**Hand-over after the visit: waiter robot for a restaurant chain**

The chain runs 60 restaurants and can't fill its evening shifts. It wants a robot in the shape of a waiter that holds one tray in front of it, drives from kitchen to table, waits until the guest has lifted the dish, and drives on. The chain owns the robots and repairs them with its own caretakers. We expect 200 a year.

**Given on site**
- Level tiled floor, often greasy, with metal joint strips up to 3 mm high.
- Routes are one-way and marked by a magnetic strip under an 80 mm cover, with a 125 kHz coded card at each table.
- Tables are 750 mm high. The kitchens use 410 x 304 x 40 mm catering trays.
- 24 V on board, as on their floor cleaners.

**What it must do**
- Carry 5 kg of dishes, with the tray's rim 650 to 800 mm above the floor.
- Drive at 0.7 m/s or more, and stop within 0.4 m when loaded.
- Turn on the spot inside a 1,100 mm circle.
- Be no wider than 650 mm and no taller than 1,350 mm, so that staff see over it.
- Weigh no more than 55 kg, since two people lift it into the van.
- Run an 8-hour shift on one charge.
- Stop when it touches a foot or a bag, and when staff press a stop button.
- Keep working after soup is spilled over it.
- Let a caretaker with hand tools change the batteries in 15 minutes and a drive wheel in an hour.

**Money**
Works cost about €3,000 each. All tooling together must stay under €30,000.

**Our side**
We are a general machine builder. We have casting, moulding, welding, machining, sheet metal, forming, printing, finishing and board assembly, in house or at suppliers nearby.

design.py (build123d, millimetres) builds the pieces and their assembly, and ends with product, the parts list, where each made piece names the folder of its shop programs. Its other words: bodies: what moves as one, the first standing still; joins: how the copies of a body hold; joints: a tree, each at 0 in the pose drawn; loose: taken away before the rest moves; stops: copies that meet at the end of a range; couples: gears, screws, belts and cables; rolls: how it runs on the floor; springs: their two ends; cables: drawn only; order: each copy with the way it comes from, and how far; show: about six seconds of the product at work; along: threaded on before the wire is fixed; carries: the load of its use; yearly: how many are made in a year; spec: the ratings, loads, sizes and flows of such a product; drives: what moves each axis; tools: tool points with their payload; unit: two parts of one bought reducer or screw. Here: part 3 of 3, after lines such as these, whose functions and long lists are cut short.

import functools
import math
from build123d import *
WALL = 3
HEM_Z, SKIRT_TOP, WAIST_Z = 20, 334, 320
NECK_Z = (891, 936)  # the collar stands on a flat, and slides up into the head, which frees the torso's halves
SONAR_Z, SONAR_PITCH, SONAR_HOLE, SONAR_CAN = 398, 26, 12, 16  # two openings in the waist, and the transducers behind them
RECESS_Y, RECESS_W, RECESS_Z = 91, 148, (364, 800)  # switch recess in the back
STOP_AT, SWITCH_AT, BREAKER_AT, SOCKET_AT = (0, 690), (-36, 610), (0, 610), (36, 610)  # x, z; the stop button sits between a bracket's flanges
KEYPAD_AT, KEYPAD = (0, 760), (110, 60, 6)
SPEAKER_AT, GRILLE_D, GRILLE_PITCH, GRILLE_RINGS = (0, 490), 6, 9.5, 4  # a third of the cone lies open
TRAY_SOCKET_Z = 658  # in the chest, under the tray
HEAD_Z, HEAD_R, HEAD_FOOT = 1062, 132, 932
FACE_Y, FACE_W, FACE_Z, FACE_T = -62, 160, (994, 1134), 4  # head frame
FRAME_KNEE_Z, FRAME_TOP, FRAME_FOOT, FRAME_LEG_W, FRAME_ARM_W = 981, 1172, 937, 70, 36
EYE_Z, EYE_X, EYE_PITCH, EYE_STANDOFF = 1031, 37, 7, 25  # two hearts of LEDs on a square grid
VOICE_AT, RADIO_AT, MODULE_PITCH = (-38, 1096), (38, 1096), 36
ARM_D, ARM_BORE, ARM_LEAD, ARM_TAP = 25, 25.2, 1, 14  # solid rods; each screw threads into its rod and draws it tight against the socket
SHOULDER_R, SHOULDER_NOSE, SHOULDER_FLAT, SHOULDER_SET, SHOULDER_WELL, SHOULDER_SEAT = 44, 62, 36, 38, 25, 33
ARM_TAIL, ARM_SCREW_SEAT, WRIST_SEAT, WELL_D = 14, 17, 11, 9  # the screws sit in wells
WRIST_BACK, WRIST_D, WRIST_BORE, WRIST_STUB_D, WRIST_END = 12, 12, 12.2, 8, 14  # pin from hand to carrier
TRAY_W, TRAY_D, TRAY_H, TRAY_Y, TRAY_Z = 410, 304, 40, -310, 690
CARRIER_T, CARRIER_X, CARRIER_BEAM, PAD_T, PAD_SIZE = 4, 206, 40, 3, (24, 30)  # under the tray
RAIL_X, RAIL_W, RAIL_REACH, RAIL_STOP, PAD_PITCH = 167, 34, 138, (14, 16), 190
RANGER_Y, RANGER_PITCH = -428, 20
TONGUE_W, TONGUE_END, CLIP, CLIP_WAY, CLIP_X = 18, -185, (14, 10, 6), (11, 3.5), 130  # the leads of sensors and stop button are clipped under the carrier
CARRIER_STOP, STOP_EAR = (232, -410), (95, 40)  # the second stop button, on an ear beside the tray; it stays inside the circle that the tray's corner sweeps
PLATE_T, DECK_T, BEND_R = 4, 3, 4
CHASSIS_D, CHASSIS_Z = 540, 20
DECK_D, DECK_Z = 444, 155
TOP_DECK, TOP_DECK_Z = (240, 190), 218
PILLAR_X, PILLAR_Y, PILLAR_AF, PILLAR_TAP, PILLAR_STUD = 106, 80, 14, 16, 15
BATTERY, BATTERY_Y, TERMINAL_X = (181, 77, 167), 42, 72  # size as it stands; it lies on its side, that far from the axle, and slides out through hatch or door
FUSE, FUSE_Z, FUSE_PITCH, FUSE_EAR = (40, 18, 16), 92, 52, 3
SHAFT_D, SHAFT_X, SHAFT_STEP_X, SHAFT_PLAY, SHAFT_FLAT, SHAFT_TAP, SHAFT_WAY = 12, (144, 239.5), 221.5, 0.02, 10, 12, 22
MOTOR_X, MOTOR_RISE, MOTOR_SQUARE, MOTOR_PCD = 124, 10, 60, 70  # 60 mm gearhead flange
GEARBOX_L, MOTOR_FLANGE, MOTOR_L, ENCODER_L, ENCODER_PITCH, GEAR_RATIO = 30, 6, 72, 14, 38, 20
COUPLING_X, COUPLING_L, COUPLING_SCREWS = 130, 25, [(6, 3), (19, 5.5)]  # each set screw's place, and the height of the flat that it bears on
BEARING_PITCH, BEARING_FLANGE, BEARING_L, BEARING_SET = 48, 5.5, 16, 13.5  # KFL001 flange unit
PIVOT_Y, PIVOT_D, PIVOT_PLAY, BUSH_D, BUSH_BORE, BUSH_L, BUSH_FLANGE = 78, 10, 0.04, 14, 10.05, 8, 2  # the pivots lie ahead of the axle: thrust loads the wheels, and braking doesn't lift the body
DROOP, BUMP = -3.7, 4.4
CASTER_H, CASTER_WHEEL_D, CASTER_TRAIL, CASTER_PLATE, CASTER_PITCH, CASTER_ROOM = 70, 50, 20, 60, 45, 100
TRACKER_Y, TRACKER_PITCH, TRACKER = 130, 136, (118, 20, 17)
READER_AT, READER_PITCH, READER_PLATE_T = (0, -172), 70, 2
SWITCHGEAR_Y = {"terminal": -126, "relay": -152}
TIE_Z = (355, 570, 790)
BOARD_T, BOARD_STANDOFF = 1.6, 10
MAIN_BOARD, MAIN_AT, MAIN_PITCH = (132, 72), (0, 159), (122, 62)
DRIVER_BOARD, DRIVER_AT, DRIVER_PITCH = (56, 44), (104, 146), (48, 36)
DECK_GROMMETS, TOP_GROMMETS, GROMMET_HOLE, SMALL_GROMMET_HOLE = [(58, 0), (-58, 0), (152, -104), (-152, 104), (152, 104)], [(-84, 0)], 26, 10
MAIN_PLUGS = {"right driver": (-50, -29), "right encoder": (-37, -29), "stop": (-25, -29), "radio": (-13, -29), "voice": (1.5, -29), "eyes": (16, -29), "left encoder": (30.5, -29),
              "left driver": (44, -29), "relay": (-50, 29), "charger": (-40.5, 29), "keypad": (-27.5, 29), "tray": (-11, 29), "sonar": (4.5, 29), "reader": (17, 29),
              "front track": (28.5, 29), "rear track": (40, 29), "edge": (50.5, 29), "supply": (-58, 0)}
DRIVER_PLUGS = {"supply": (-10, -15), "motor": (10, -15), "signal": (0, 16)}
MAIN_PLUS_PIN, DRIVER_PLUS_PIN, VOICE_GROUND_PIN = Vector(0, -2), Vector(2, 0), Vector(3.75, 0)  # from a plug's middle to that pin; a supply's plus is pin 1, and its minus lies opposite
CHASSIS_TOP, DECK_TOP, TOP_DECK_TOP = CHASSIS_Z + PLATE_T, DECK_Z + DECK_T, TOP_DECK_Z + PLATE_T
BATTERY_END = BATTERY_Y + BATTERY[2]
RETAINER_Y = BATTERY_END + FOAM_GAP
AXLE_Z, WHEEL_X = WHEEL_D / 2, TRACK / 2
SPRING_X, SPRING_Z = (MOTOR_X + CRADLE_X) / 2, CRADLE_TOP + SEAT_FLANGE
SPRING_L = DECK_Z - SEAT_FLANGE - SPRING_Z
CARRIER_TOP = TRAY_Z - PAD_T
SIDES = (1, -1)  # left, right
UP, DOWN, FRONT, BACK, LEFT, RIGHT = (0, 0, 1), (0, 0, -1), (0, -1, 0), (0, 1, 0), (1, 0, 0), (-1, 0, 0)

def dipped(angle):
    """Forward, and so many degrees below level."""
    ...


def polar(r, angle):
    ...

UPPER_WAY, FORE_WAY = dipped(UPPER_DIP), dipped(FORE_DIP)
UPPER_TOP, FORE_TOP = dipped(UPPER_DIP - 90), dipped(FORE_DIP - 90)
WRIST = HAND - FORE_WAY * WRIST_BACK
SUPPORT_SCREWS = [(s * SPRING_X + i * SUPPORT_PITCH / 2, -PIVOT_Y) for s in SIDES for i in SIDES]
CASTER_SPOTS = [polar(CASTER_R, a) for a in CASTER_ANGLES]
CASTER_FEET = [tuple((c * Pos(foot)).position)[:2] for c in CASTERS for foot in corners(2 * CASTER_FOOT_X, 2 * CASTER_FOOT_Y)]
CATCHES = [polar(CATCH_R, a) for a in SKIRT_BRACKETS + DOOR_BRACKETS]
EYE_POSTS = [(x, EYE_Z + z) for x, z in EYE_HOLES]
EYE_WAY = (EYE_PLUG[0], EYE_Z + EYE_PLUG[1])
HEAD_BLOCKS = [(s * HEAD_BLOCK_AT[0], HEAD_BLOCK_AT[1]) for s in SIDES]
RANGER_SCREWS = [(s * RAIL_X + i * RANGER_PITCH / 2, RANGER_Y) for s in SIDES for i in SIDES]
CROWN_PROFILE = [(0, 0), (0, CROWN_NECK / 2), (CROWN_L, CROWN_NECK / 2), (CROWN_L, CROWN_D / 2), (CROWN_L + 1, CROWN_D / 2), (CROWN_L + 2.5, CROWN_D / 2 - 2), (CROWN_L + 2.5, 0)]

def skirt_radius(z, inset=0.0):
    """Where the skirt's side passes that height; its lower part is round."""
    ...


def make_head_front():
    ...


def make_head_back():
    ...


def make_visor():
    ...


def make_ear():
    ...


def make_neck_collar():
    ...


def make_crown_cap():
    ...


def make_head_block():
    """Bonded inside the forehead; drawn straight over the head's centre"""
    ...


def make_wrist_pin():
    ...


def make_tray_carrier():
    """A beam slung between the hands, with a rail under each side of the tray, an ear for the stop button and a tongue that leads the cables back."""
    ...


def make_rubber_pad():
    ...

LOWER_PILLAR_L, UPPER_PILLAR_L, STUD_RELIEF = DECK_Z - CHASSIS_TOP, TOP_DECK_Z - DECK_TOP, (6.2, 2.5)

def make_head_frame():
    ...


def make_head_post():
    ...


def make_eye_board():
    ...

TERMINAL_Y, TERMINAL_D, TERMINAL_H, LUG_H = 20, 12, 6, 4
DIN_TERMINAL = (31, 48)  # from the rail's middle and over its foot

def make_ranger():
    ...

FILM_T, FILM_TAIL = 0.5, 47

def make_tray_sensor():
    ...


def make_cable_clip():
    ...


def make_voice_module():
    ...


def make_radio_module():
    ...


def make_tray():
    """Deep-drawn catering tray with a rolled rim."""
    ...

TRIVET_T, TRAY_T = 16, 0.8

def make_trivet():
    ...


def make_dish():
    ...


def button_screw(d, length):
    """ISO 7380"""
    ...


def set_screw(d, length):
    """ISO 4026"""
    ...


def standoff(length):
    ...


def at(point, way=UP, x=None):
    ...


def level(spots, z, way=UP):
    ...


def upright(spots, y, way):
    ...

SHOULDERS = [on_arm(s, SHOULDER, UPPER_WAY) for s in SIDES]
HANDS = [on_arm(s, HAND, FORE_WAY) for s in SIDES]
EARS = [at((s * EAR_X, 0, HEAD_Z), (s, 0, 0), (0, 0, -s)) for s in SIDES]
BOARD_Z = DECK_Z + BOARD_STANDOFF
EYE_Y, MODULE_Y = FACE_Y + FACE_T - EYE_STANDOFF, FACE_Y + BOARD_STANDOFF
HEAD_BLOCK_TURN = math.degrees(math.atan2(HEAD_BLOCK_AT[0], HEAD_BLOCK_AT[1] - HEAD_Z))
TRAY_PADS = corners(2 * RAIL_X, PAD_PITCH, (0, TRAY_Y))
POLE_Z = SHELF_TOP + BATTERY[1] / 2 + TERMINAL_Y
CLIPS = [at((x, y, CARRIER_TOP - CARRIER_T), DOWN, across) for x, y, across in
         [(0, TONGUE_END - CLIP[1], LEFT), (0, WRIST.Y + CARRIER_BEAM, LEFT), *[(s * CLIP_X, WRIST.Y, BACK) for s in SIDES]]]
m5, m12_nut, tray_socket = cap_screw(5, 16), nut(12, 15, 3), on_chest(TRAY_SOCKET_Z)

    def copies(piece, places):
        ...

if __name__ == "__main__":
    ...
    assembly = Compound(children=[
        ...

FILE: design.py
        *copies(m5, [p * at((s * SHOULDER_SEAT, 0, 0), (s, 0, 0)) for s, p in zip(SIDES, SHOULDERS)]),  # Shoulder screw
        *copies(set_screw(6, 12), [p * at(Vector(0, 0, SHOULDER_SET) + Vector(way) * (ARM_D / 2 + 12), way) for s, p in zip(SIDES, SHOULDERS) for way in (BACK, (s, 0, 0))]),  # Ball set screw
        *copies(m5, [p * at((0, WRIST_SEAT, -WRIST_BACK), BACK) for p in HANDS]),  # Wrist screw
        Location() * make_tray_carrier(),  # Tray carrier-1
        *copies(make_wrist_pin(), [at(WRIST + Vector(s * CARRIER_X, 0, 0), FORE_WAY * s, (s, 0, 0)) for s in SIDES]),  # Wrist pin
        *copies(make_ranger(), level([(s * RAIL_X, RANGER_Y) for s in SIDES], CARRIER_TOP - CARRIER_T)),  # Infrared sensor
        *copies(button_screw(3, 10), level(RANGER_SCREWS, CARRIER_TOP)),  # Infrared screw
        Pos(0, WRIST.Y, CARRIER_TOP) * make_tray_sensor(),  # Tray sensor-1
        *copies(make_cable_clip(), CLIPS),  # Cable clip
        *copies(make_rubber_pad(), level(TRAY_PADS, CARRIER_TOP) + level([(0, WRIST.Y)], CARRIER_TOP + FILM_T)),  # Rubber pad
        Pos(0, TRAY_Y, TRAY_Z) * make_tray(),  # Tray-1
        Pos(0, TRAY_Y, TRAY_Z + TRAY_T) * make_trivet(),  # Trivet-1
        Pos(0, TRAY_Y, TRAY_Z + TRAY_T + TRIVET_T) * make_dish(),  # Dish-1
        Pos(0, 0, NECK_Z[0]) * make_neck_collar(),  # Neck collar-1
        Location() * make_head_frame(),  # Head frame-1
        at((0, FACE_Y + FACE_T, HEAD_Z), BACK) * make_head_post(),  # Head post-1
        *copies(standoff(EYE_STANDOFF), upright(EYE_POSTS, FACE_Y + FACE_T, FRONT)),  # Eye standoff
        at((0, EYE_Y, EYE_Z), FRONT, LEFT) * make_eye_board(),  # Eye board-1
        upright([VOICE_AT], MODULE_Y, BACK)[0] * make_voice_module(),  # Voice module-1
        upright([RADIO_AT], MODULE_Y, BACK)[0] * make_radio_module(),  # Radio module-1
        Location() * make_head_front(),  # Head front-1
        Location() * make_head_back(),  # Head back-1
        Location() * make_visor(),  # Visor-1
        *copies(make_head_block(), [Pos(0, 0, HEAD_Z) * Rot(0, s * HEAD_BLOCK_TURN, 0) * Pos(0, 0, -HEAD_Z) for s in SIDES]),  # Head block
        *copies(make_ear(), EARS),  # Ear
        *copies(button_screw(4, 10), upright(HEAD_BLOCKS, FACE_Y + FACE_T, BACK) + upright([(0, HEAD_Z)], FACE_Y, FRONT)),  # Head screw
        Pos(0, 0, FRAME_TOP) * make_crown_cap(),  # Crown cap-1
        Pos(0, 0, FRAME_TOP + CROWN_PROFILE[-1][0]) * button_screw(4, 30),  # Crown screw-1
    ])


# ---------------------------------------------------------------- wiring
def cable(d, colour, *stops, body="frame"):
    """A lead through the given corners, each rounded. Its start lies on the body named."""
    points = [Vector(p) for p in stops]
    ways = [(b - a).normalized() for a, b in zip(points, points[1:])]
    through = [(points[0], ways[0])]
    for before, p, after, a, b in zip(points, points[1:], points[2:], ways, ways[1:]):
        cut = min(max(3.3 * d * math.tan(math.radians(a.get_angle(b)) / 2), d), 0.49 * (p - before).length, 0.49 * (after - p).length)
        through += [(p - a * cut, a), (p + b * cut, b)]
    through.append((points[-1], ways[-1]))
    return {"d": d, "finish": f"{colour} rubber", "through": [[body if k == 0 else "frame", [round(v, 2) for v in p], [round(v, 3) for v in w]] for k, (p, w) in enumerate(through)]}


def plug(board, spot, rise, pin):
    """The way into a plug on the middle deck, from above: a loom to its middle, a single core to its pin."""
    x, y, _ = Vector(board) + spot + pin
    return [(x, y, rise), (x, y, BOARD_Z + BOARD_T + 2)]


def main(name, rise=196, pin=(0, 0)):
    return plug(MAIN_AT, MAIN_PLUGS[name], rise, pin)


def driver(side, name, rise=192, pin=(0, 0)):
    return plug((side * DRIVER_AT[0], DRIVER_AT[1]), DRIVER_PLUGS[name], rise, pin)


def gear(name, side, lane, along=0, shift=0, rise=227):
    """The way out of a terminal on the rail, to that side and down under the top deck."""
    x, y = side * (DIN_TERMINAL[0] + shift), SWITCHGEAR_Y[name] + along
    return [(x, y, DECK_TOP + DIN_TERMINAL[1]), (x, y, rise), (side * lane, y, rise), (side * lane, -95, 186)]


def at_battery(end, *stops):
    """Points at the front battery (1), or the same at the rear one (-1)."""
    return [(end * x, end * y, z) for x, y, z in stops]


LUG_Y, FUSE_Y = -BATTERY_END - LUG_H, -RETAINER_Y - DECK_T - 11
PLUS_LEAD = [(TERMINAL_D / 2 - TERMINAL_X, LUG_Y, POLE_Z), (-42, LUG_Y, POLE_Z), (-42, FUSE_Y, FUSE_Z), (-FUSE[0] / 2, FUSE_Y, FUSE_Z)]
FUSED_LEAD = [(FUSE[0] / 2, FUSE_Y, FUSE_Z), (72, FUSE_Y, FUSE_Z), (118, -205, 100), (146, -125, 105)]
MINUS_LEAD = [(TERMINAL_X + TERMINAL_D / 2, LUG_Y, POLE_Z), (108, LUG_Y, POLE_Z), (140, -135, 115)]


def hem(angle):
    """The way out of a contact edge's inner lip."""
    return [(*polar(skirt_radius(HEM_Z + 2, WALL + 0.6), angle), HEM_Z + 2), (*polar(277, angle), HEM_Z + 18)]


def through_deck(grommet, place, rise=185):
    """Upward through a grommet, in one of its seven places."""
    x, y, _ = Vector(DECK_GROMMETS[grommet]) + polar(6.5 * bool(place), 60 * place)
    return [(x, y, DECK_Z - 22), (x, y, rise)]


def through_top(place):
    x, y, _ = Vector(TOP_GROMMETS[0]) + polar(5, 90 * place)
    return [(x, y, TOP_DECK_Z - 26), (x, y, TOP_DECK_Z + 30)]


def up_spine(name, x, y, top, pin=(0, 0)):
    """From the main board over the top deck's edge, and up beside the spine."""
    return [*main(name, 200, pin)[::-1], (0.4 * MAIN_PLUGS[name][0] + 0.8 * x, 105, 242), (1.2 * x, y + 22, 262), (x, y, 300), (x, y, top)]


def to_back(start, x, y, z):
    """From beside the spine to the back cover, through a hanging loop that lets the cover be taken 200 away."""
    return [(*start, 540), (start[0], 30, 540), (x, 34, 455), (x, y, 455), (x, y, z)]


CLIP_Z = CARRIER_TOP - CARRIER_T - 1 - CLIP_WAY[1] / 2


def under_tray(x, y):
    """From the plug in the tray's socket through the tongue's clips."""
    return [(x, -114, TRAY_SOCKET_Z), (x, -145, TRAY_SOCKET_Z - 2), (x, TONGUE_END + 12, CLIP_Z), (x, y, CLIP_Z)]


MOTOR_TOP, LOOM, CORE = AXLE_Z + MOTOR_RISE + MOTOR_SQUARE / 2 - 1, 3, 3
BREAKER_LINE, BREAKER_LOAD = BREAKER_AT[0] - 4, BREAKER_AT[0] + 4  # the battery's side, and the side of all that it protects
NAMES = {1: "left", -1: "right"}
# Rails. Battery: 24 V, 22 Ah, two blocks in series. Each has a 15 A fuse at its plus terminal, so the link between them is fused too; the frame is tied to neither pole. Cores are 1.5 mm2.
#   Logic: 24 V, 0.6 A, 10 A breaker > power switch > main board. Its converter gives 5 V, 2 A, for controller, encoders, sensors, keypad, radio and voice.
#   Drives: 24 V, 5.4 A at peak, breaker > two poles of the drive relay > the two driver boards (2.7 A each) > the relay's other two poles > gearmotors.
#   Stop loop: logic 24 V > stop button in the back > stop button on the tray carrier (both normally closed) > relay coil > transistor on the main board, which also reads the loop.
#     The relay at rest cuts the drivers off and shorts each motor, which stops the loaded robot within 0.4 m. It works on level floors, and has no holding brake.
#   Charging: socket > breaker > fuse > battery, 3 A; the socket's third contact tells the main board, which then keeps the relay at rest.
# It drives forward only, on a one-way route; the two track sensors give offset and heading. The hem's four contact edges are plugged into one ring with an end resistor:
#   a touch, or a break in the ring, makes the main board drop the relay. Staff enter the table on the keypad, or on a bought handset that stays at the counter.
# Main board plugs: two drivers (two PWM lines each), two encoders, two track sensors, card reader, sonar, tray (two infrared sensors, the tray sensor and the carrier's stop button), edge, keypad,
#   eyes (24 V and two lines), voice module (which feeds the speaker), radio. No plug that carries 24 V fits a 5 V socket. There is no fan. A loom of several cores is drawn as one lead
CABLES = [
    *[cable(CORE, "red", *at_battery(end, *PLUS_LEAD)) for end in SIDES],
    cable(CORE, "red", *at_battery(-1, *FUSED_LEAD), *through_deck(3, 0, 176), (-130, 42, 172), (92, 36, 172), (130, -45, 172), *through_deck(2, 2, 176)[::-1], *MINUS_LEAD[::-1]),
    cable(CORE, "black", *at_battery(-1, *MINUS_LEAD), *through_deck(3, 3, 182), (-132, 30, 180), (-84, -50, 180), *gear("terminal", -1, 60, shift=-6)[::-1]),
    cable(CORE, "red", *FUSED_LEAD, *through_deck(2, 0, 180), (125, -50, 178), (-40, -30, 178), *through_top(0), (-24, 8, 300), *to_back((-24, 8), BREAKER_LINE, 58, BREAKER_AT[1] - 14)),
    cable(CORE, "red", *gear("relay", -1, 73, -10, -4), (-96, -40, 182), *through_top(2), (-24, -8, 300), *to_back((-24, -8), BREAKER_LOAD, 58, BREAKER_AT[1] - 14)),
    *[cable(CORE, "red", (BREAKER_LOAD, y, BREAKER_AT[1] + 14), (BREAKER_LOAD, y, z + 38), (x, y, z + 38), (x, y, z + 5)) for (x, z), y in ((SWITCH_AT, 61), (SOCKET_AT, 72))],
    cable(CORE, "red", *up_spine("supply", -29, 8, 430, MAIN_PLUS_PIN), *to_back((-29, 8), SWITCH_AT[0], 58, SWITCH_AT[1] - 8)),
    cable(CORE, "black", *gear("terminal", -1, 64, shift=-2), (-72, 105, 188), (-78, 161, 188), *main("supply", 188, -MAIN_PLUS_PIN)),
    cable(CORE, "black", *gear("terminal", -1, 72, shift=6), (-90, -44, 178), *through_top(3), (-29, -8, 300), *to_back((-29, -8), SOCKET_AT[0] - 3.5, 72, SOCKET_AT[1] - 4)),
    *[cable(CORE, "red", *gear("relay", s, 69, -4), (s * 84, 100, 190), *driver(s, "supply", 188, DRIVER_PLUS_PIN)) for s in SIDES],
    *[cable(CORE, "black", *gear("terminal", s, 68, shift=2), (s * 88, 100, 194), *driver(s, "supply", pin=-DRIVER_PLUS_PIN)) for s in SIDES],
    *[cable(4, "black", *gear("relay", s, 64, 3, rise=233), (s * 78, 100, 198), *driver(s, "motor", 198)) for s in SIDES],
    *[cable(4, "black", (s * 36, 0, MOTOR_TOP), (s * 36, 0, 106), *through_deck((1 - s) // 2, 0, 186), *gear("relay", s, 59, 10, rise=233)[::-1], body=f"{NAMES[s]} cradle") for s in SIDES],
    cable(LOOM, "grey", *gear("relay", -1, 77, -10, 4), (-76, 110, 196), *main("relay")),
    cable(LOOM, "grey", *up_spine("charger", 29, 8, 430), *to_back((29, 8), SOCKET_AT[0] + 2, 70, SOCKET_AT[1] - 5)),
    cable(LOOM, "yellow", *up_spine("stop", -24, 0, 430), *to_back((-24, 0), -20, 58, STOP_AT[1] - 45), (0, 58, STOP_AT[1] - 28), (0, 58, STOP_AT[1] - 8)),
    cable(LOOM, "grey", *up_spine("keypad", 24, 8, 430), *to_back((24, 8), 20, 58, KEYPAD_AT[1] - 30), (KEYPAD_AT[0], 58, KEYPAD_AT[1]), (KEYPAD_AT[0], RECESS_Y, KEYPAD_AT[1])),
    cable(LOOM, "grey", *up_spine("sonar", 25, -8, 322), (24, -45, 332), (0, -83, 345), (0, -83, SONAR_Z - 20)),
    cable(LOOM, "grey", *up_spine("eyes", 24, 18, 1000), (EYE_WAY[0], -20, EYE_WAY[1]), (EYE_WAY[0], EYE_Y + 2, EYE_WAY[1])),
    cable(LOOM, "grey", *up_spine("radio", 29, 18, 1000), (RADIO_AT[0] + 6, -47, 1045), (RADIO_AT[0] + 6, -47, RADIO_AT[1] - 8)),
    cable(LOOM, "grey", *up_spine("voice", -24, 18, 1000), (VOICE_AT[0], -47, 1045), (VOICE_AT[0], -47, VOICE_AT[1] - 13)),
    cable(2, "black", *up_spine("voice", -27.5, 18, 1000, VOICE_GROUND_PIN), (VOICE_AT[0] - 5, -47, 1045), (VOICE_AT[0] - 5, -47, VOICE_AT[1] - 13)),
    *[cable(2, colour, (VOICE_AT[0] + 6 * s, -44, VOICE_AT[1]), (VOICE_AT[0] + 6 * s, -20, VOICE_AT[1]), (x, 18, 1030), (x, 18, 545), (x, 40, 440), (6 * s, 68, 440), (6 * s, 68, SPEAKER_AT[1] - 19))
      for s, colour, x in ((1, "red", -21.2), (-1, "black", -30))],
    cable(LOOM, "grey", *up_spine("tray", 34, 0, 600), (30, -40, TRAY_SOCKET_Z - 10), (0, -65, TRAY_SOCKET_Z + 2), (0, -99, TRAY_SOCKET_Z + 1)),
    *[cable(2, "black", *under_tray(2.2 * s, WRIST.Y), (s * RAIL_X, WRIST.Y, CLIP_Z), (s * RAIL_X, RANGER_Y + 7, CLIP_Z)) for s in SIDES],
    cable(2, "yellow", (0, -114, TRAY_SOCKET_Z + 2.4), (4.4, -145, TRAY_SOCKET_Z + 0.4), *under_tray(4.4, WRIST.Y + 2.4)[2:], (150, WRIST.Y + 2.4, CLIP_Z),
          (CARRIER_STOP[0], WRIST.Y - 20, CARRIER_TOP - 33), (CARRIER_STOP[0], CARRIER_STOP[1] + 8, CARRIER_TOP - 33)),
    cable(2, "black", *under_tray(0, WRIST.Y + 26), (40, WRIST.Y + 26, CLIP_Z), (70, WRIST.Y + 30, CARRIER_TOP + 1.3), (70, WRIST.Y, CARRIER_TOP + 1.3), (FILM_TAIL - 2, WRIST.Y, CARRIER_TOP + 1.3)),

    *[cable(LOOM, "grey", (s * 14, 0, AXLE_Z + MOTOR_RISE + 14), (s * 14, 0, 106), *through_deck((1 - s) // 2, 2 if s > 0 else 1, 200), (s * 30, 45, 202), *main(f"{NAMES[s]} encoder", 202), body=f"{NAMES[s]} cradle") for s in SIDES],
    *[cable(LOOM, "grey", *driver(s, "signal", 188)[::-1], (s * 72, 146, 190), *main(f"{NAMES[s]} driver", 190)) for s in SIDES],
    cable(LOOM, "grey", (50, TRACKER_Y, CHASSIS_Z + TRACKER[2]), (50, TRACKER_Y, 56), (125, TRACKER_Y, 56), *through_deck(4, 3, 190), *main("rear track", 190)),
    cable(LOOM, "grey", (50, -TRACKER_Y, CHASSIS_Z + TRACKER[2]), (50, -TRACKER_Y, 56), (125, -TRACKER_Y, 56), *through_deck(2, 3, 190), (136, 100, 194), *main("front track", 194)),
    cable(LOOM, "grey", (*READER_AT, CHASSIS_TOP + READER_PLATE_T + 12), (*READER_AT, 61), (40, -136, 61), (130, -126, 61), *through_deck(2, 5, 194), (141, 100, 198), *main("reader", 198)),
    cable(LOOM, "grey", *hem(27), (190, 104, 100), *through_deck(4, 0, 194), *main("edge", 194)),
    *[cable(2, "black", *hem(seam - 5), *hem(seam + 5)[::-1]) for seam in (120, 240, 300)],
]


# ---------------------------------------------------------------- the product
def each(name, *numbers):
    """Copies by their numbers; two numbers are the first and the last."""
    return [f"{name}-{k}" for k in (range(numbers[0], numbers[1] + 1) if len(numbers) == 2 else numbers)]


def pairs(k, *names):
    """The two copies of each that belong to side k."""
    return [copy for name in names for copy in each(name, 2 * k - 1, 2 * k)]


def put(what, way=UP, travel=60, **more):
    return {"put": [what] if isinstance(what, str) else what, "from": [round(v, 4) for v in way], "travel": travel, **more}


def group(name, first, *steps):
    return {"group": name, "steps": [{"put": [first] if isinstance(first, str) else first}, *steps]}


def made(name, material, finish, **more):
    return {name: {"folder": name.lower().replace(" ", "_"), "material": material, "finish": finish, **more}}


def bought(names, what, finish=None, grams=None, **more):
    return {name: {"bought": what, **({"finish": finish} if finish else {}), **({"grams": grams} if grams else {}), **more} for name in ([names] if isinstance(names, str) else names)}


def thread(male, d, pitch, start, end):
    return {"male": male, "d": d, "pitch": pitch, "from": list(start), "to": list(end)}


def drive_unit(k, s):
    """Steps that build drive unit k, on side s."""
    out, inward, across = (s, 0, 0), (-s, 0, 0), (0, s, 0)
    bearing = lambda n: [f"Bearing housing-{n}", f"Bearing inner ring-{n}"]
    return [group(f"axle {k}", f"Bearing bracket-{k}", put(pairs(2 * k - 1, "Bearing stud"), inward, 25), put(bearing(2 * k - 1), out, 30), put(pairs(2 * k - 1, "Bearing nut"), out, 20), put(f"Wheel shaft-{k}", out, 110),
                  put(f"Bearing set screw-{2 * k - 1}", UP, 15), put(f"Coupling-{k}", inward, 40), put(f"Coupling screw-{2 * k}", across, 15)),
            group(f"gearmotor {k}", [f"Motor-{k}", f"Motor rotor-{k}"], put([f"Encoder-{k}", f"Encoder magnet-{k}"], inward, 15), put(each("Encoder screw", 2 * k - 1, 2 * k), inward, 20),
                  put([f"Gearhead-{k}", f"Gearhead shaft-{k}", f"Gearhead pinion-{k}"], out, 20)),
            group(f"drive {k}", f"Cradle-{k}", put(f"Pivot bush-{2 * k - 1}", out, 12), put(f"Pivot bush-{2 * k}", inward, 12), put(pairs(2 * k, "Bearing stud"), inward, 25), put(f"@axle {k}", DOWN, 130),
                  put(f"Spring seat-{k}", UP, 20), put(each("Cradle screw", 3 * k - 2, 3 * k), UP, 25), put(bearing(2 * k), out, 45), put(pairs(2 * k, "Bearing nut"), out, 20), put(f"Wheel key-{k}", across, 15),
                  put(f"@gearmotor {k}", inward, 40), put(each("Motor screw", 4 * k - 3, 4 * k), inward, 110), put(f"Bearing set screw-{2 * k}", UP, 20), put(f"Coupling screw-{2 * k - 1}", across, 110)),
            put(f"@drive {k}", UP, 160), put(f"Pivot pin-{k}", out, 100), put(f"Pivot clip-{k}", UP, 30),
            group(f"wheel {k}", f"Wheel hub-{k}", put(f"Tyre-{k}", out, 40, in_place="poured")),  # the tyre is injection-moulded onto the hub
            put(f"@wheel {k}", out, 70), put(f"Wheel screw-{k}", out, 25)]


def casters(k):
    """Steps that fit shelf k and its two casters, which come from below while the chassis is bare."""
    return [group(f"shelf {k}", f"Battery shelf-{k}", put(each("Caster stud", 8 * k - 7, 8 * k), UP, 25), put(pairs(k, "Shelf nut"), BACK if k == 1 else FRONT, 10), put(pairs(k, "Guide strip"), UP, 15)),
            put(f"@shelf {k}", UP, 40),
            *[put([f"Caster plate-{n}", f"Caster fork-{n}", f"Caster wheel-{n}"], DOWN, 80) for n in (2 * k - 1, 2 * k)], put(each("Caster nut", 8 * k - 7, 8 * k), DOWN, 20)]


def battery(k, panel, out):
    """Steps that slide battery k in through its opening, and close it. They are the last, and the first to be undone in service."""
    return [put(f"Battery-{k}", out, 260), put(pairs(k, "Terminal boot"), out, 20),
            group(f"retainer {k}", f"Battery retainer-{k}", put(f"Foam strip-{k}", -Vector(out), 10), put(f"Fuse holder-{k}", out, 10), put(pairs(k, "Fuse screw"), out, 15)),
            put(f"@retainer {k}", out, 90), put(pairs(k, "Retainer screw"), out, 20),
            group(panel.lower(), f"{panel}-1", put(pairs(k + 4, "Skirt bracket"), DOWN, 60), put(pairs(k + 4, "Catch stud"), DOWN, 10), put(f"Hatch rim-{k}", DOWN, 15)),
            {"put": [f"@{panel.lower()}"], "path": [[0, 0, 15], [100 * v for v in out]]}]


def arm(k, s):
    """Steps that build arm k, on side s."""
    side = NAMES[s].capitalize()
    return group(f"arm {k}", f"Shoulder spigot-{k}", put(f"{side} shoulder ball-1", (s, 0, 0), 70), put(f"Upper arm-{k}", UPPER_WAY, 90), put([f"Arm screw-{k}", f"Ball set screw-{2 * k - 1}"], UPPER_TOP, 70),
                 put([f"Shoulder screw-{k}", f"Ball set screw-{2 * k}"], (s, 0, 0), 40),
                 put(f"Elbow ball-{k}", UPPER_WAY, 40), put(f"Arm screw-{2 * k + 2}", -UPPER_TOP, 60), put(f"Forearm-{k}", FORE_WAY, 40), put(f"Arm screw-{2 * k + 1}", FORE_TOP, 60), put(f"{side} hand-1", FORE_WAY, 70))


STEEL, STAINLESS, ALUMINIUM, TURNING_STEEL = "mild steel S235", "stainless steel 304", "aluminium 6061-T6", "free-cutting steel 11SMnPb30"
SILVER, POWDER, ZINC, BLACK, DARK = "#a9adb3 metallic paint", "dark grey paint", "zinc steel", "black plastic", "blackened steel"
MOTOR, GEARHEAD, ENCODER = "brushed DC motor 24 V 25 W 3000 rpm, with suppression capacitors", "spur gearbox 20:1, 60 mm flange, sealed", "two-channel magnetic encoder, 5 V"
CASTER, BEARING = "swivel caster, 50 mm polyurethane wheel, 40 kg", "flange bearing unit KFL001, 12 mm bore, sealed, self-aligning, with set screws"
UNITS = list(enumerate(SIDES, 1))
ENDS = {1: "front", 2: "rear"}
CORNERS = dict(enumerate(zip(("front left", "front right", "rear right", "rear left"), CASTER_SPOTS), 1))

product = {
    "name": "Restaurant waiter robot",
    "yearly": 200,
    "pieces": {
        **made("Skirt", "ABS", SILVER), **made("Hatch", "ABS", SILVER), **made("Door", "ABS", SILVER), **made("Torso front", "ABS", SILVER), **made("Torso back", "ABS", SILVER),
        **made("Neck collar", "ABS", SILVER), **made("Head front", "ABS", SILVER), **made("Head back", "ABS", SILVER), **made("Ear", "ABS", SILVER),
        **made("Visor", "acrylic", "#181014 smoked clear"), **made("Crown cap", "acetal (POM)", BLACK),
        **made("Waist block", "ABS", BLACK), **made("Chest block", "ABS", BLACK), **made("Head block", "ABS", BLACK),
        **made("Left shoulder ball", "ABS", SILVER), **made("Right shoulder ball", "ABS", SILVER), **made("Left hand", "ABS", SILVER), **made("Right hand", "ABS", SILVER),
        **made("Elbow ball", ALUMINIUM, SILVER), **made("Shoulder spigot", ALUMINIUM, "aluminium"),
        **made("Upper arm", ALUMINIUM, "polished aluminium"), **made("Forearm", ALUMINIUM, "polished aluminium"),
        **made("Tray carrier", STAINLESS, "stainless steel"), **made("Wrist pin", STAINLESS, "stainless steel"), **made("Rubber pad", "rubber EPDM", "black rubber"),
        **made("Crossbar", STEEL, ZINC), **made("Spine", STEEL, POWDER), **made("Spine foot", STEEL, POWDER), **made("Shell bracket", STEEL, ZINC),
        **made("Head frame", "aluminium 5052-H32", "black paint"), **made("Head post", ALUMINIUM, "aluminium"), **made("Spine spacer", STEEL, ZINC), **made("Battery shelf", "aluminium 5052-H32", "aluminium"),
        **made("Chassis", STEEL, POWDER), **made("Ballast", STEEL, POWDER), **made("Middle deck", STEEL, POWDER), **made("Top deck", STEEL, POWDER),
        **made("Lower pillar", TURNING_STEEL, ZINC, threads=[thread(False, 8, 1.25, (0, 0, LOWER_PILLAR_L), (0, 0, LOWER_PILLAR_L - PILLAR_TAP))]),
        **made("Upper pillar", TURNING_STEEL, ZINC, threads=[thread(True, 8, 1.25, (0, 0, -STUD_RELIEF[1]), (0, 0, -PILLAR_STUD))]),
        **made("Caster bracket", STEEL, ZINC), **made("Battery retainer", STEEL, ZINC), **made("Skirt bracket", STEEL, ZINC), **made("Reader plate", "ABS", BLACK),
        **made("Cradle", STEEL, ZINC), **made("Bearing bracket", STEEL, ZINC), **made("Pivot support", STEEL, ZINC),
        **made("Pivot pin", "stainless steel 303", "stainless steel"), **made("Pivot bush", "phosphor bronze", "bronze"),
        **made("Spring seat", ALUMINIUM, "aluminium"), **made("Spring", "spring steel", DARK),
        **made("Wheel shaft", "steel C45", DARK), **made("Wheel hub", ALUMINIUM, "aluminium"), **made("Tyre", "TPU", "dark grey rubber"),
        **made("Main board", "FR4", "green plastic"), **made("Driver board", "FR4", "green plastic"), **made("Eye board", "FR4", BLACK),
        **bought("Motor", MOTOR, DARK, 580, threads=[thread(False, 3, 0.5, (s * ENCODER_PITCH / 2, 0, -MOTOR_L), (s * ENCODER_PITCH / 2, 0, 7 - MOTOR_L)) for s in SIDES]),
        **bought("Motor rotor", MOTOR, "steel", 220), **bought("Encoder", ENCODER, BLACK, 12), **bought("Encoder magnet", ENCODER, DARK, 4),
        **bought("Gearhead", GEARHEAD, "grey paint", 310), **bought("Gearhead shaft", GEARHEAD, "steel", 19), **bought("Gearhead pinion", GEARHEAD, "steel", 3),
        **bought("Coupling", "jaw coupling D25 L25, bores 8 and 12", "aluminium", 28, threads=[thread(False, 4, 0.7, (12.5, 0, z), (flat + 0.5, 0, z)) for z, flat in COUPLING_SCREWS]),
        **bought("Bearing housing", BEARING, "zinc", 50), **bought("Bearing inner ring", BEARING, "steel", 18, threads=[thread(False, 3, 0.5, (9, 0, BEARING_SET), (SHAFT_D / 2, 0, BEARING_SET))]),
        **bought("Wheel key", "parallel key DIN 6885 A 3x3x14", "steel", 1),
        **bought("Caster plate", CASTER, ZINC, 90), **bought("Caster fork", CASTER, ZINC, 90), **bought("Caster wheel", CASTER, "grey rubber", 50),
        **bought("Bump buffer", "rubber buffer 20 x 30 with M6 x 12 stud", "black rubber", 18, material="rubber", threads=[thread(True, 6, 1, (0, 0, 0), (0, 0, 12))]),
        **bought("Droop buffer", "FOOT 16x4"), **bought("Thermal pad", "self-adhesive thermal gap pad, 25 x 20 x 8, 3 W/mK", "blue rubber", 9, material="silicone"),
        **bought("Battery", "sealed lead-acid battery 12 V 22 Ah, AGM", BLACK, 6400), **bought("Foam strip", "self-adhesive EPDM foam tape 20 x 6, 80 long", "black rubber", 2, material="foam"),
        **bought("Guide strip", "self-adhesive foam tape 10 x 3 with a slippery face, 100 long", "black rubber", 1, material="foam"),
        **bought("Cable tie", "cable tie 4.8 x 250", BLACK, 1, material="PA6", flexible=True),
        **bought("Shelf post", "hexagon spacer M4 x 50 with a 6 mm stud", ZINC, 16, threads=[thread(True, 4, 0.7, (0, 0, 0), (0, 0, -6))]),
        **bought("Catch stud", "push-in panel stud M4, 8.4 head", ZINC, 4, threads=[thread(True, 4, 0.7, (0, 0, 0), (0, 0, -PLATE_T))]),
        **bought("Track sensor", "magnetic guide sensor, Hall array, 5 V", BLACK, 110), **bought("Card reader", "RFID card reader 125 kHz, 5 V, serial", "blue plastic", 35),
        **bought("DIN rail", "top-hat rail EN 60715 35 x 7.5, 94 long", ZINC, 30), **bought("Return terminal", "rail terminal block, eight-way, 4 mm2, 32 A", "blue plastic", 25),
        **bought("Fuse holder", "splash-proof holder with blade fuse, 15 A 32 V", BLACK, 20), **bought("Terminal boot", "insulating boot for an M5 battery terminal", "black rubber", 2, material="rubber"),
        **bought("Breaker", "push-button thermal circuit breaker 10 A 32 V DC, one pole, M12 bush", BLACK, 20, threads=[thread(True, 12, 1, (0, 0, -WALL), (0, 0, 6))]),
        **bought("Drive relay", "four-pole changeover relay 7 A with 24 V coil, on a rail socket", "orange plastic", 95),
        **bought("Catch grommet", "rubber grommet for a 10 hole in 4 mm", "black rubber", 1, material="rubber"),
        **bought("Deck grommet", "rubber grommet for a 26 hole in 3 mm", "black rubber", 3, material="rubber"), **bought("Grommet", "rubber grommet for a 26 hole in 4 mm", "black rubber", 3, material="rubber"),
        **bought("Skirt rim", "EPDM contact edge for 3 mm panel, 30 V 10 mA, 610 long", "black rubber", 35, material="rubber EPDM"),
        **bought("Hatch rim", "EPDM contact edge for 3 mm panel, 30 V 10 mA, 300 long", "black rubber", 18, material="rubber EPDM"),
        **bought("Door seal", "self-adhesive EPDM lap seal, 28 x 3, 520 long", "black rubber", 45, material="rubber EPDM"), **bought("Cable clip", "self-adhesive cable clip, 14 x 10", BLACK, 1, material="PA6"),
        **bought("Ultrasonic sensor", "ultrasonic ranger HC-SR04, 5 V", BLACK, 9),
        **bought("Infrared sensor", "infrared distance sensor, 10 to 80 cm, 5 V", BLACK, 6, threads=[thread(False, 3, 0.5, (s * RANGER_PITCH / 2, 0, 0), (s * RANGER_PITCH / 2, 0, -8)) for s in SIDES]),
        **bought("Tray sensor", "force-sensing resistor, 18 mm round film, 20 N", BLACK, 1),
        **bought("Voice module", "MP3 voice module with 3 W amplifier, 5 V", "blue plastic", 12), **bought("Radio module", "2.4 GHz serial radio module, 5 V", "blue plastic", 6),
        **bought("Speaker", "loudspeaker 92 mm, 8 ohm, 3 W, with plastic cone", BLACK, 85), **bought("Keypad", "self-adhesive membrane keypad with display, twelve keys, 5 V, serial", BLACK, 45),
        **bought("Stop button", "emergency stop button, 22 mm, latching, normally closed, 24 V 3 A", "#c8201c plastic", 45, threads=[thread(True, 22, 1, (0, 0, 0), (0, 0, -16))]),
        **bought("Power switch", "latching push switch, 22 mm, 24 V 5 A", "stainless steel", 30, threads=[thread(True, 22, 1, (0, 0, 0), (0, 0, -16))]),
        **bought("Charge socket", "panel socket GX16, three shrouded female contacts, 7 A", "chrome", 12, threads=[thread(True, 16, 1, (0, 0, 0), (0, 0, -14))]),
        **bought("Switch nut", "panel nut M22x1", "chrome", 5, threads=[thread(False, 22, 1, (0, 0, 0), (0, 0, 4))]),
        **bought("Socket nut", "panel nut M16x1", "chrome", 3, threads=[thread(False, 16, 1, (0, 0, 0), (0, 0, 3))]),
        **bought("Tray socket", "panel socket GX12, seven contacts, 3 A", "chrome", 7, threads=[thread(True, 12, 1, (0, 0, 0), (0, 0, -12))]),
        **bought("Bush nut", "panel nut M12x1", "chrome", 2, threads=[thread(False, 12, 1, (0, 0, 0), (0, 0, 3))]),
        **bought("Tray", "catering tray 410 x 304 x 40, 0.8 mm stainless steel", "polished stainless steel", 950, material=STAINLESS),
        **bought("Trivet", "oval wooden serving board", "walnut", 560, material="walnut", prop=True), **bought("Dish", "serving dish 222 mm", "#9aa0a8 plastic", 400, prop=True),
        # Screws in the base, the drives and the arms that have no lock nut are ordered with a nylon locking patch (DIN 267-28), which the size names can't say
        **bought("Bearing set screw", "ISO4026 M3x3"), **bought("Coupling screw", "ISO4026 M4x6"),
        **bought(["Board screw", "Encoder screw"], "ISO7380 M3x6"), **bought("Infrared screw", "ISO7380 M3x10"), **bought("Fuse screw", "ISO7380 M4x6"), **bought("Head screw", "ISO7380 M4x10"), **bought("Crown screw", "ISO7380 M4x30", DARK),
        **bought(["Bracket screw", "Cradle screw", "Seat screw", "Retainer screw", "Sensor screw", "Shell screw"], "ISO7380 M4x8"), **bought(["Caster stud", "Bearing stud", "Rail stud"], "STUD M6x18"), **bought(["Pillar screw", "Ballast screw"], "ISO7380 M8x16"),
        **bought("Motor screw", "ISO4762 M4x40"), **bought(["Arm screw", "Shoulder screw", "Wrist screw"], "ISO4762 M5x16", DARK), **bought("Ball set screw", "ISO4026 M6x12", DARK),
        **bought("Cover screw", "button head screw M4x8 with captive spring washer", ZINC, 1.5, threads=[thread(True, 4, 0.7, (0, 0, 0), (0, 0, -7.5))]),
        **bought("Wheel screw", "button head screw M4x12 with captive 16 washer", ZINC, 4.5, threads=[thread(True, 4, 0.7, (0, 0, 0), (0, 0, -10))]),
        **bought("Crossbar pin", "slotted spring pin ISO 13337 10 x 40", DARK, 9, material="spring steel"),
        **bought("Spine bolt", "ISO4762 M6x55"), **bought("Spigot screw", "ISO4762 M6x30"), **bought(["Spine nut", "Caster nut", "Bearing nut", "Buffer nut", "Rail nut"], "ISO7040 M6"),
        **bought("Foot bolt", "ISO4762 M8x20"), **bought("Foot nut", "ISO7040 M8"), **bought("Pivot clip", "DIN6799 8"),
        **bought("Standoff", "STANDOFF M3x10"), **bought("Eye standoff", "STANDOFF M3x25"), **bought(["Clinch nut", "Shelf nut"], "CLINCH M4"), **bought("Insert", "INSERT M4x6"),
    },
    "bodies": {
        "frame": ["Chassis-1"],
        **{f"{NAMES[s]} cradle": [*[f"{name}-{k}" for name in ("Cradle", "Bearing bracket", "Gearhead", "Motor", "Encoder", "Spring seat")], *pairs(k, "Pivot bush", "Bearing housing", "Encoder screw"),
                                  *[copy for name in ("Bearing stud", "Bearing nut", "Motor screw") for copy in each(name, 4 * k - 3, 4 * k)], *each("Cradle screw", 3 * k - 2, 3 * k)] for k, s in UNITS},
        **{f"{NAMES[s]} wheel": [*[f"{name}-{k}" for name in ("Wheel shaft", "Wheel key", "Wheel hub", "Tyre", "Wheel screw", "Coupling", "Gearhead shaft")],
                                 *pairs(k, "Bearing inner ring", "Bearing set screw", "Coupling screw")] for k, s in UNITS},
        **{f"{NAMES[s]} rotor": [f"{name}-{k}" for name in ("Motor rotor", "Gearhead pinion", "Encoder magnet")] for k, s in UNITS},
        **{f"{corner} caster fork": [f"Caster fork-{k}"] for k, (corner, _) in CORNERS.items()},
        **{f"{corner} caster wheel": [f"Caster wheel-{k}"] for k, (corner, _) in CORNERS.items()},
        "dish": ["Trivet-1", "Dish-1"],
    },
    "joins": [
        ["Spine-1", "Spine foot-1", "weld"],  # MIG fillet all round
        *[["Crossbar pin-1", tube, "press"] for tube in ("Spine-1", "Crossbar-1")],
        *[[pin, "Tray carrier-1", "weld"] for pin in each("Wrist pin", 1, 2)],  # TIG, in a jig
        *[[f"Pivot bush-{n}", f"Cradle-{(n + 1) // 2}", "press"] for n in range(1, 5)],
        *[[f"{hub}-{k}", f"Motor rotor-{k}", how] for k in (1, 2) for hub, how in (("Gearhead pinion", "press"), ("Encoder magnet", "glue"))],
        *[[pad, "Middle deck-1", "glue"] for pad in each("Thermal pad", 1, 2)],
        *[[f"Tyre-{k}", f"Wheel hub-{k}", "overmould"] for k in (1, 2)],  # on a blasted and primed rim
        *[[tie, "Spine-1", "tie"] for tie in each("Cable tie", 1, len(TIE_Z))],
        *[[foot, "Chassis-1", "glue"] for foot in each("Droop buffer", 1, 2)],
        *[[unit, "DIN rail-1", "snap"] for unit in ("Return terminal-1", "Drive relay-1")],
        *[[post, "Middle deck-1", "press"] for post in each("Standoff", 1, 12) + each("Rail stud", 1, 2)],
        *[[post, "Head frame-1", "press"] for post in each("Standoff", 13, 16) + each("Eye standoff", 1, 3)],
        *[[f"Clinch nut-{n}", f"Shell bracket-{(n + 1) // 2}", "press"] for n in range(1, 5)],
        *[[f"Insert-{n}", block, "press"] for n, block in enumerate(["Waist block-1"] * 2 + ["Chest block-1"] * 2 + each("Head block", 1, 2), 1)],
        *[[piece, f"Battery shelf-{k}", "press"] for k in ENDS for piece in each("Caster stud", 8 * k - 7, 8 * k) + pairs(k, "Shelf nut")],
        *[[stud, f"{sheet}-{k}", "press"] for k in (1, 2) for n, sheet in ((2 * k - 1, "Bearing bracket"), (2 * k, "Cradle")) for stud in pairs(n, "Bearing stud")],
        *[[boot, f"Battery-{k}", "press"] for k in ENDS for boot in pairs(k, "Terminal boot")],
        *[[f"Foam strip-{k}", f"Battery retainer-{k}", "glue"] for k in ENDS],
        *[[f"Guide strip-{n}", f"Battery shelf-{(n + 1) // 2}" if n < 5 else "Middle deck-1", "glue"] for n in range(1, 7)],
        *[[pad, "Tray carrier-1", "glue"] for pad in each("Rubber pad", 1, 4) + each("Cable clip", 1, len(CLIPS)) + ["Tray sensor-1"]],
        *[[f"{NAMES[s].capitalize()} hand-1", f"Forearm-{k}", "glue"] for k, s in UNITS],  # with a setting pin through the wrist's bore
        ["Rubber pad-5", "Tray sensor-1", "glue"],  # it stands 0.5 over the others, so the tray's floor always bears on it
        *[[piece, "Skirt-1", "glue"] for piece in each("Skirt bracket", 1, 8) + each("Skirt rim", 1, 2) + ["Door seal-1"]],  # the brackets with methacrylate, while they stand on a chassis
        *[[piece, panel, "glue"] for k, panel in ((1, "Hatch-1"), (2, "Door-1")) for piece in pairs(k + 4, "Skirt bracket") + [f"Hatch rim-{k}"]],
        *[[f"Catch stud-{n}", f"Catch grommet-{n}", "snap"] for n in range(1, len(CATCHES) + 1)],
        *[["Neck collar-1", half, "rests"] for half in ("Torso front-1", "Torso back-1")],
        *[[block, "Torso front-1", "glue"] for block in ("Waist block-1", "Chest block-1")],
        ["Ultrasonic sensor-1", "Waist block-1", "glue"],
        *[[piece, "Head front-1", "glue"] for piece in ["Visor-1", *each("Head block", 1, 2), *each("Ear", 1, 2)]],
        *[[unit, "Torso back-1", "glue"] for unit in ("Speaker-1", "Keypad-1")],
        *[["Tray-1", pad, "rests"] for pad in each("Rubber pad", 1, 4)],
        ["Dish-1", "Trivet-1", "rests"],
    ],
    "joints": [  # shoulders, elbows, wrists and neck are fixed
        *[{"name": f"{NAMES[s]} suspension", "type": "hinge", "on": "frame", "moves": f"{NAMES[s]} cradle", "at": [s * SPRING_X, -PIVOT_Y, AXLE_Z], "axis": LEFT, "range": [DROOP, BUMP]} for s in SIDES],
        *[{"name": f"{NAMES[s]} wheel", "type": "hinge", "on": f"{NAMES[s]} cradle", "moves": f"{NAMES[s]} wheel", "at": [s * WHEEL_X, 0, AXLE_Z], "axis": LEFT} for s in SIDES],
        *[{"name": f"{NAMES[s]} rotor", "type": "hinge", "on": f"{NAMES[s]} cradle", "moves": f"{NAMES[s]} rotor", "at": [s * MOTOR_X / 2, 0, AXLE_Z + MOTOR_RISE], "axis": LEFT} for s in SIDES],
        *[{"name": f"{corner} caster swivel", "type": "hinge", "on": "frame", "moves": f"{corner} caster fork", "at": [x, y, CASTER_H - 9], "axis": UP} for corner, (x, y) in CORNERS.values()],
        *[{"name": f"{corner} caster wheel", "type": "hinge", "on": f"{corner} caster fork", "moves": f"{corner} caster wheel", "at": [x, y + CASTER_TRAIL, CASTER_WHEEL_D / 2], "axis": LEFT}
          for corner, (x, y) in CORNERS.values()],
        {"name": "serve", "type": "slide", "on": "frame", "moves": "dish", "at": [0, TRAY_Y, TRAY_Z], "axis": UP, "range": [0, 180], "loose": True},  # no axis of the robot: a guest lifts the dish off
    ],
    "stops": [stop for k, s in UNITS for stop in ({"joint": f"{NAMES[s]} suspension", "at": BUMP, "between": [f"Cradle-{k}", f"Bump buffer-{k}"]},
                                                  {"joint": f"{NAMES[s]} suspension", "at": DROOP, "between": [f"Cradle-{k}", f"Droop buffer-{k}"]})],
    "springs": [{"copy": f"Spring-{k}", "from": [f"{NAMES[s]} cradle", [s * SPRING_X, 0, SPRING_Z]], "to": ["frame", [s * SPRING_X, 0, SPRING_Z + SPRING_L]]} for k, s in UNITS],
    "couples": [{"follows": f"{NAMES[s]} rotor", "drive": f"{NAMES[s]} wheel", "ratio": -GEAR_RATIO, "between": [f"Gearhead pinion-{k}", f"Gearhead shaft-{k}"], "unit": True} for k, s in UNITS],
    "drives": [{"joint": f"{NAMES[s]} wheel", "by": [f"Motor-{k}", f"Motor rotor-{k}"], "rated": 1.47, "peak": 2.7, "speed": 900, "brake": False} for k, s in UNITS],
    "tools": [{"on": "Tray-1", "at": [0, TRAY_Y, TRAY_Z + TRAY_T], "payload_kg": 5}],
    "rolls": {"along": FRONT, "wheels": [*[[f"{NAMES[s]} wheel", f"Tyre-{k}"] for k, s in UNITS], *[[f"{corner} caster wheel", f"Caster wheel-{k}"] for k, (corner, _) in CORNERS.items()]]},
    "carries": [{"on": ["Tray-1"], "newtons": 49}],
    "cables": CABLES,
    # Service. Hatch and door lift off by hand, to the batteries, their fuses and the base's boards. Casters come out from below. The torso's halves come off once the collar is slid up;
    # the skirt, which they keep down, then pulls off its studs, rides up the spine and bares relay and drive units. A wheel comes off sideways after one screw. Arms and head stay on.
    "order": [
        {"put": ["Chassis-1"]},
        put(each("Lower pillar", 1, 4), UP, 30),
        put(each("Pillar screw", 1, 4), DOWN, 25),
        put(each("Caster bracket", 1, 4) + each("Pivot support", 1, 2) + each("Droop buffer", 1, 2) + each("Shelf post", 1, 4) + each("Catch grommet", 1, len(CATCHES))),
        put(each("Bracket screw", 1, len(CASTER_FEET + SUPPORT_SCREWS)), UP, 20),
        put(each("Track sensor", 1, 2) + ["Reader plate-1"]),
        put("Card reader-1"),
        put(each("Sensor screw", 1, 6), UP, 20),
        put("Ballast-1", UP, 60),
        put(each("Ballast screw", 1, 2), DOWN, 25),
        *[step for k in ENDS for step in casters(k)],
        *[step for k, s in UNITS for step in drive_unit(k, s)],
        put(each("Spring", 1, 2), UP, 40),
        group("deck", "Middle deck-1", put(each("Standoff", 1, 12) + each("Rail stud", 1, 2), DOWN, 20), put(each("Bump buffer", 1, 2) + each("Spring seat", 3, 4), DOWN, 15), put(each("Seat screw", 1, 2), DOWN, 15),
              put(each("Guide strip", 5, 6), DOWN, 10), put(each("Deck grommet", 1, len(DECK_GROMMETS)) + ["DIN rail-1"], UP, 20), put(each("Buffer nut", 1, 2) + each("Rail nut", 1, 2), UP, 20)),
        put("@deck", UP, 80),
        put(each("Upper pillar", 1, 4), UP, 30),
        put(each("Thermal pad", 1, 2) + ["Return terminal-1", "Drive relay-1"], UP, 20),
        put(["Main board-1", *each("Driver board", 1, 2)]),
        put(each("Board screw", 1, 12), UP, 15),
        group("mast", "Spine foot-1", put("Spine-1", UP, 20), put("Top deck-1", DOWN, 20), put(each("Foot bolt", 1, 4), UP, 30), put(each("Foot nut", 1, 4), DOWN, 20), put("Grommet-1", UP, 15)),
        put("@mast"),
        put(each("Pillar screw", 5, 8), UP, 25),
        group("skirt", "Skirt-1", put(each("Skirt bracket", 1, 8), DOWN, 60), put(each("Catch stud", 1, 8), DOWN, 10), put(each("Skirt rim", 1, 2) + ["Door seal-1"], DOWN, 15)),
        put("@skirt", UP, 980),
        *[step for k in (1, 2) for step in (group(f"back bracket {k}", f"Shell bracket-{k}", put(each("Clinch nut", 2 * k - 1, 2 * k), FRONT, 10)), put(f"@back bracket {k}", BACK))],
        put(each("Spine spacer", 1, 6), FRONT, 45),
        put(each("Shell bracket", 3, 4), FRONT),
        put("Crossbar-1", LEFT, 240),
        put("Crossbar pin-1", FRONT, 50),
        put(each("Spine bolt", 1, 4), FRONT, 70),
        put(each("Spine nut", 1, 4), BACK, 20),
        put(each("Cable tie", 1, len(TIE_Z)), FRONT, 40, in_place="tied"),
        group("chest", "Torso front-1", group("waist block", "Waist block-1", put(each("Insert", 1, 2), BACK, 10), put("Ultrasonic sensor-1", BACK, 20)), put("@waist block", BACK, 120),
              group("chest block", "Chest block-1", put(each("Insert", 3, 4), BACK, 10)), put("@chest block", BACK, 120), put("Tray socket-1", dipped(3.5), 30), put("Bush nut-2", -dipped(3.5), 25)),
        put("@chest", FRONT, 150),
        put(each("Shell screw", 1, 4), BACK, 20),
        group("carrier", "Tray carrier-1", put("Wrist pin-1", LEFT, 10), put("Wrist pin-2", RIGHT, 10), put(each("Rubber pad", 1, 4) + ["Tray sensor-1"], UP, 10), put("Rubber pad-5", UP, 10),
              put(each("Infrared sensor", 1, 2) + each("Cable clip", 1, len(CLIPS)), DOWN, 20), put(each("Infrared screw", 1, 4), UP, 15),
              put("Stop button-2", UP, 50), put("Switch nut-3", DOWN, 45)),
        arm(1, 1), put("@arm 1", LEFT, 130),
        put("Spigot screw-1", -UPPER_WAY, 50),
        put("@carrier", RIGHT, 60),
        put("Wrist screw-1", FORE_TOP, 45),
        arm(2, -1), put("@arm 2", RIGHT, 130),
        put("Wrist screw-2", FORE_TOP, 45),
        put("Spigot screw-2", -UPPER_WAY, 50),
        group("back", "Torso back-1", put(["Stop button-1", "Power switch-1", "Charge socket-1", "Keypad-1"], BACK, 50),
              put(each("Switch nut", 1, 2) + ["Socket nut-1", "Breaker-1", "Speaker-1"], FRONT, 45), put("Bush nut-1", BACK, 20)),
        put("@back", BACK, 150),
        put(each("Cover screw", 1, 4), BACK, 20),
        put("Neck collar-1", UP, 100),
        group("head frame", "Head frame-1", put(each("Standoff", 13, 16), FRONT, 15), put(each("Eye standoff", 1, 3), BACK, 30), put("Grommet-2", BACK, 15),
              put(["Head post-1", "Voice module-1", "Radio module-1"], BACK, 20),
              put(each("Board screw", 13, 16), BACK, 15), put("Head screw-3", FRONT, 15), put("Eye board-1", FRONT, 20), put(each("Board screw", 17, 19), FRONT, 15)),
        put("@head frame", FRONT, 60),
        put(each("Spine bolt", 5, 6), FRONT, 70),
        put(each("Spine nut", 5, 6), BACK, 20),
        *[group(f"head block {k}", f"Head block-{k}", put(f"Insert-{k + 4}", BACK, 10)) for k in (1, 2)],
        group("face", "Head front-1", put("Visor-1", BACK, 140), put("@head block 1", BACK, 110), put("@head block 2", BACK, 110), put("Ear-1", LEFT, 50), put("Ear-2", RIGHT, 50)),
        put("@face", FRONT, 180),
        put(each("Head screw", 1, 2), BACK, 15),
        put("Head back-1", BACK, 160),
        put("Cover screw-5", BACK, 15),
        put("Crown cap-1", UP, 30),
        put("Crown screw-1", UP, 40),
        *battery(1, "Hatch", FRONT),
        *battery(2, "Door", BACK),
        put("Tray-1", UP, 60),
        put("Trivet-1", UP, 60),
        put("Dish-1", UP, 60),
    ],
    "show": [{"light": True, "seconds": 0.3},
             {"move": {"roll": 450, "left suspension": 2.5, "right suspension": 2.5, **{f"{corner} caster swivel": 20 for corner, _ in CORNERS.values()}}, "seconds": 1, "steady": True},
             {"move": {"roll": 900, "left suspension": 0, "right suspension": 0, **{f"{corner} caster swivel": 0 for corner, _ in CORNERS.values()}}, "seconds": 1, "steady": True},
             {"move": {"serve": 180}, "seconds": 1.2}, {"move": {"serve": 0}, "seconds": 0.8}, {"move": {"roll": 1600}, "seconds": 1.7}],
    "spec": {"size": [None, None, 1200], "grams": 52000, "volts": 24, "watts": 45, "run_hours": 8},
}
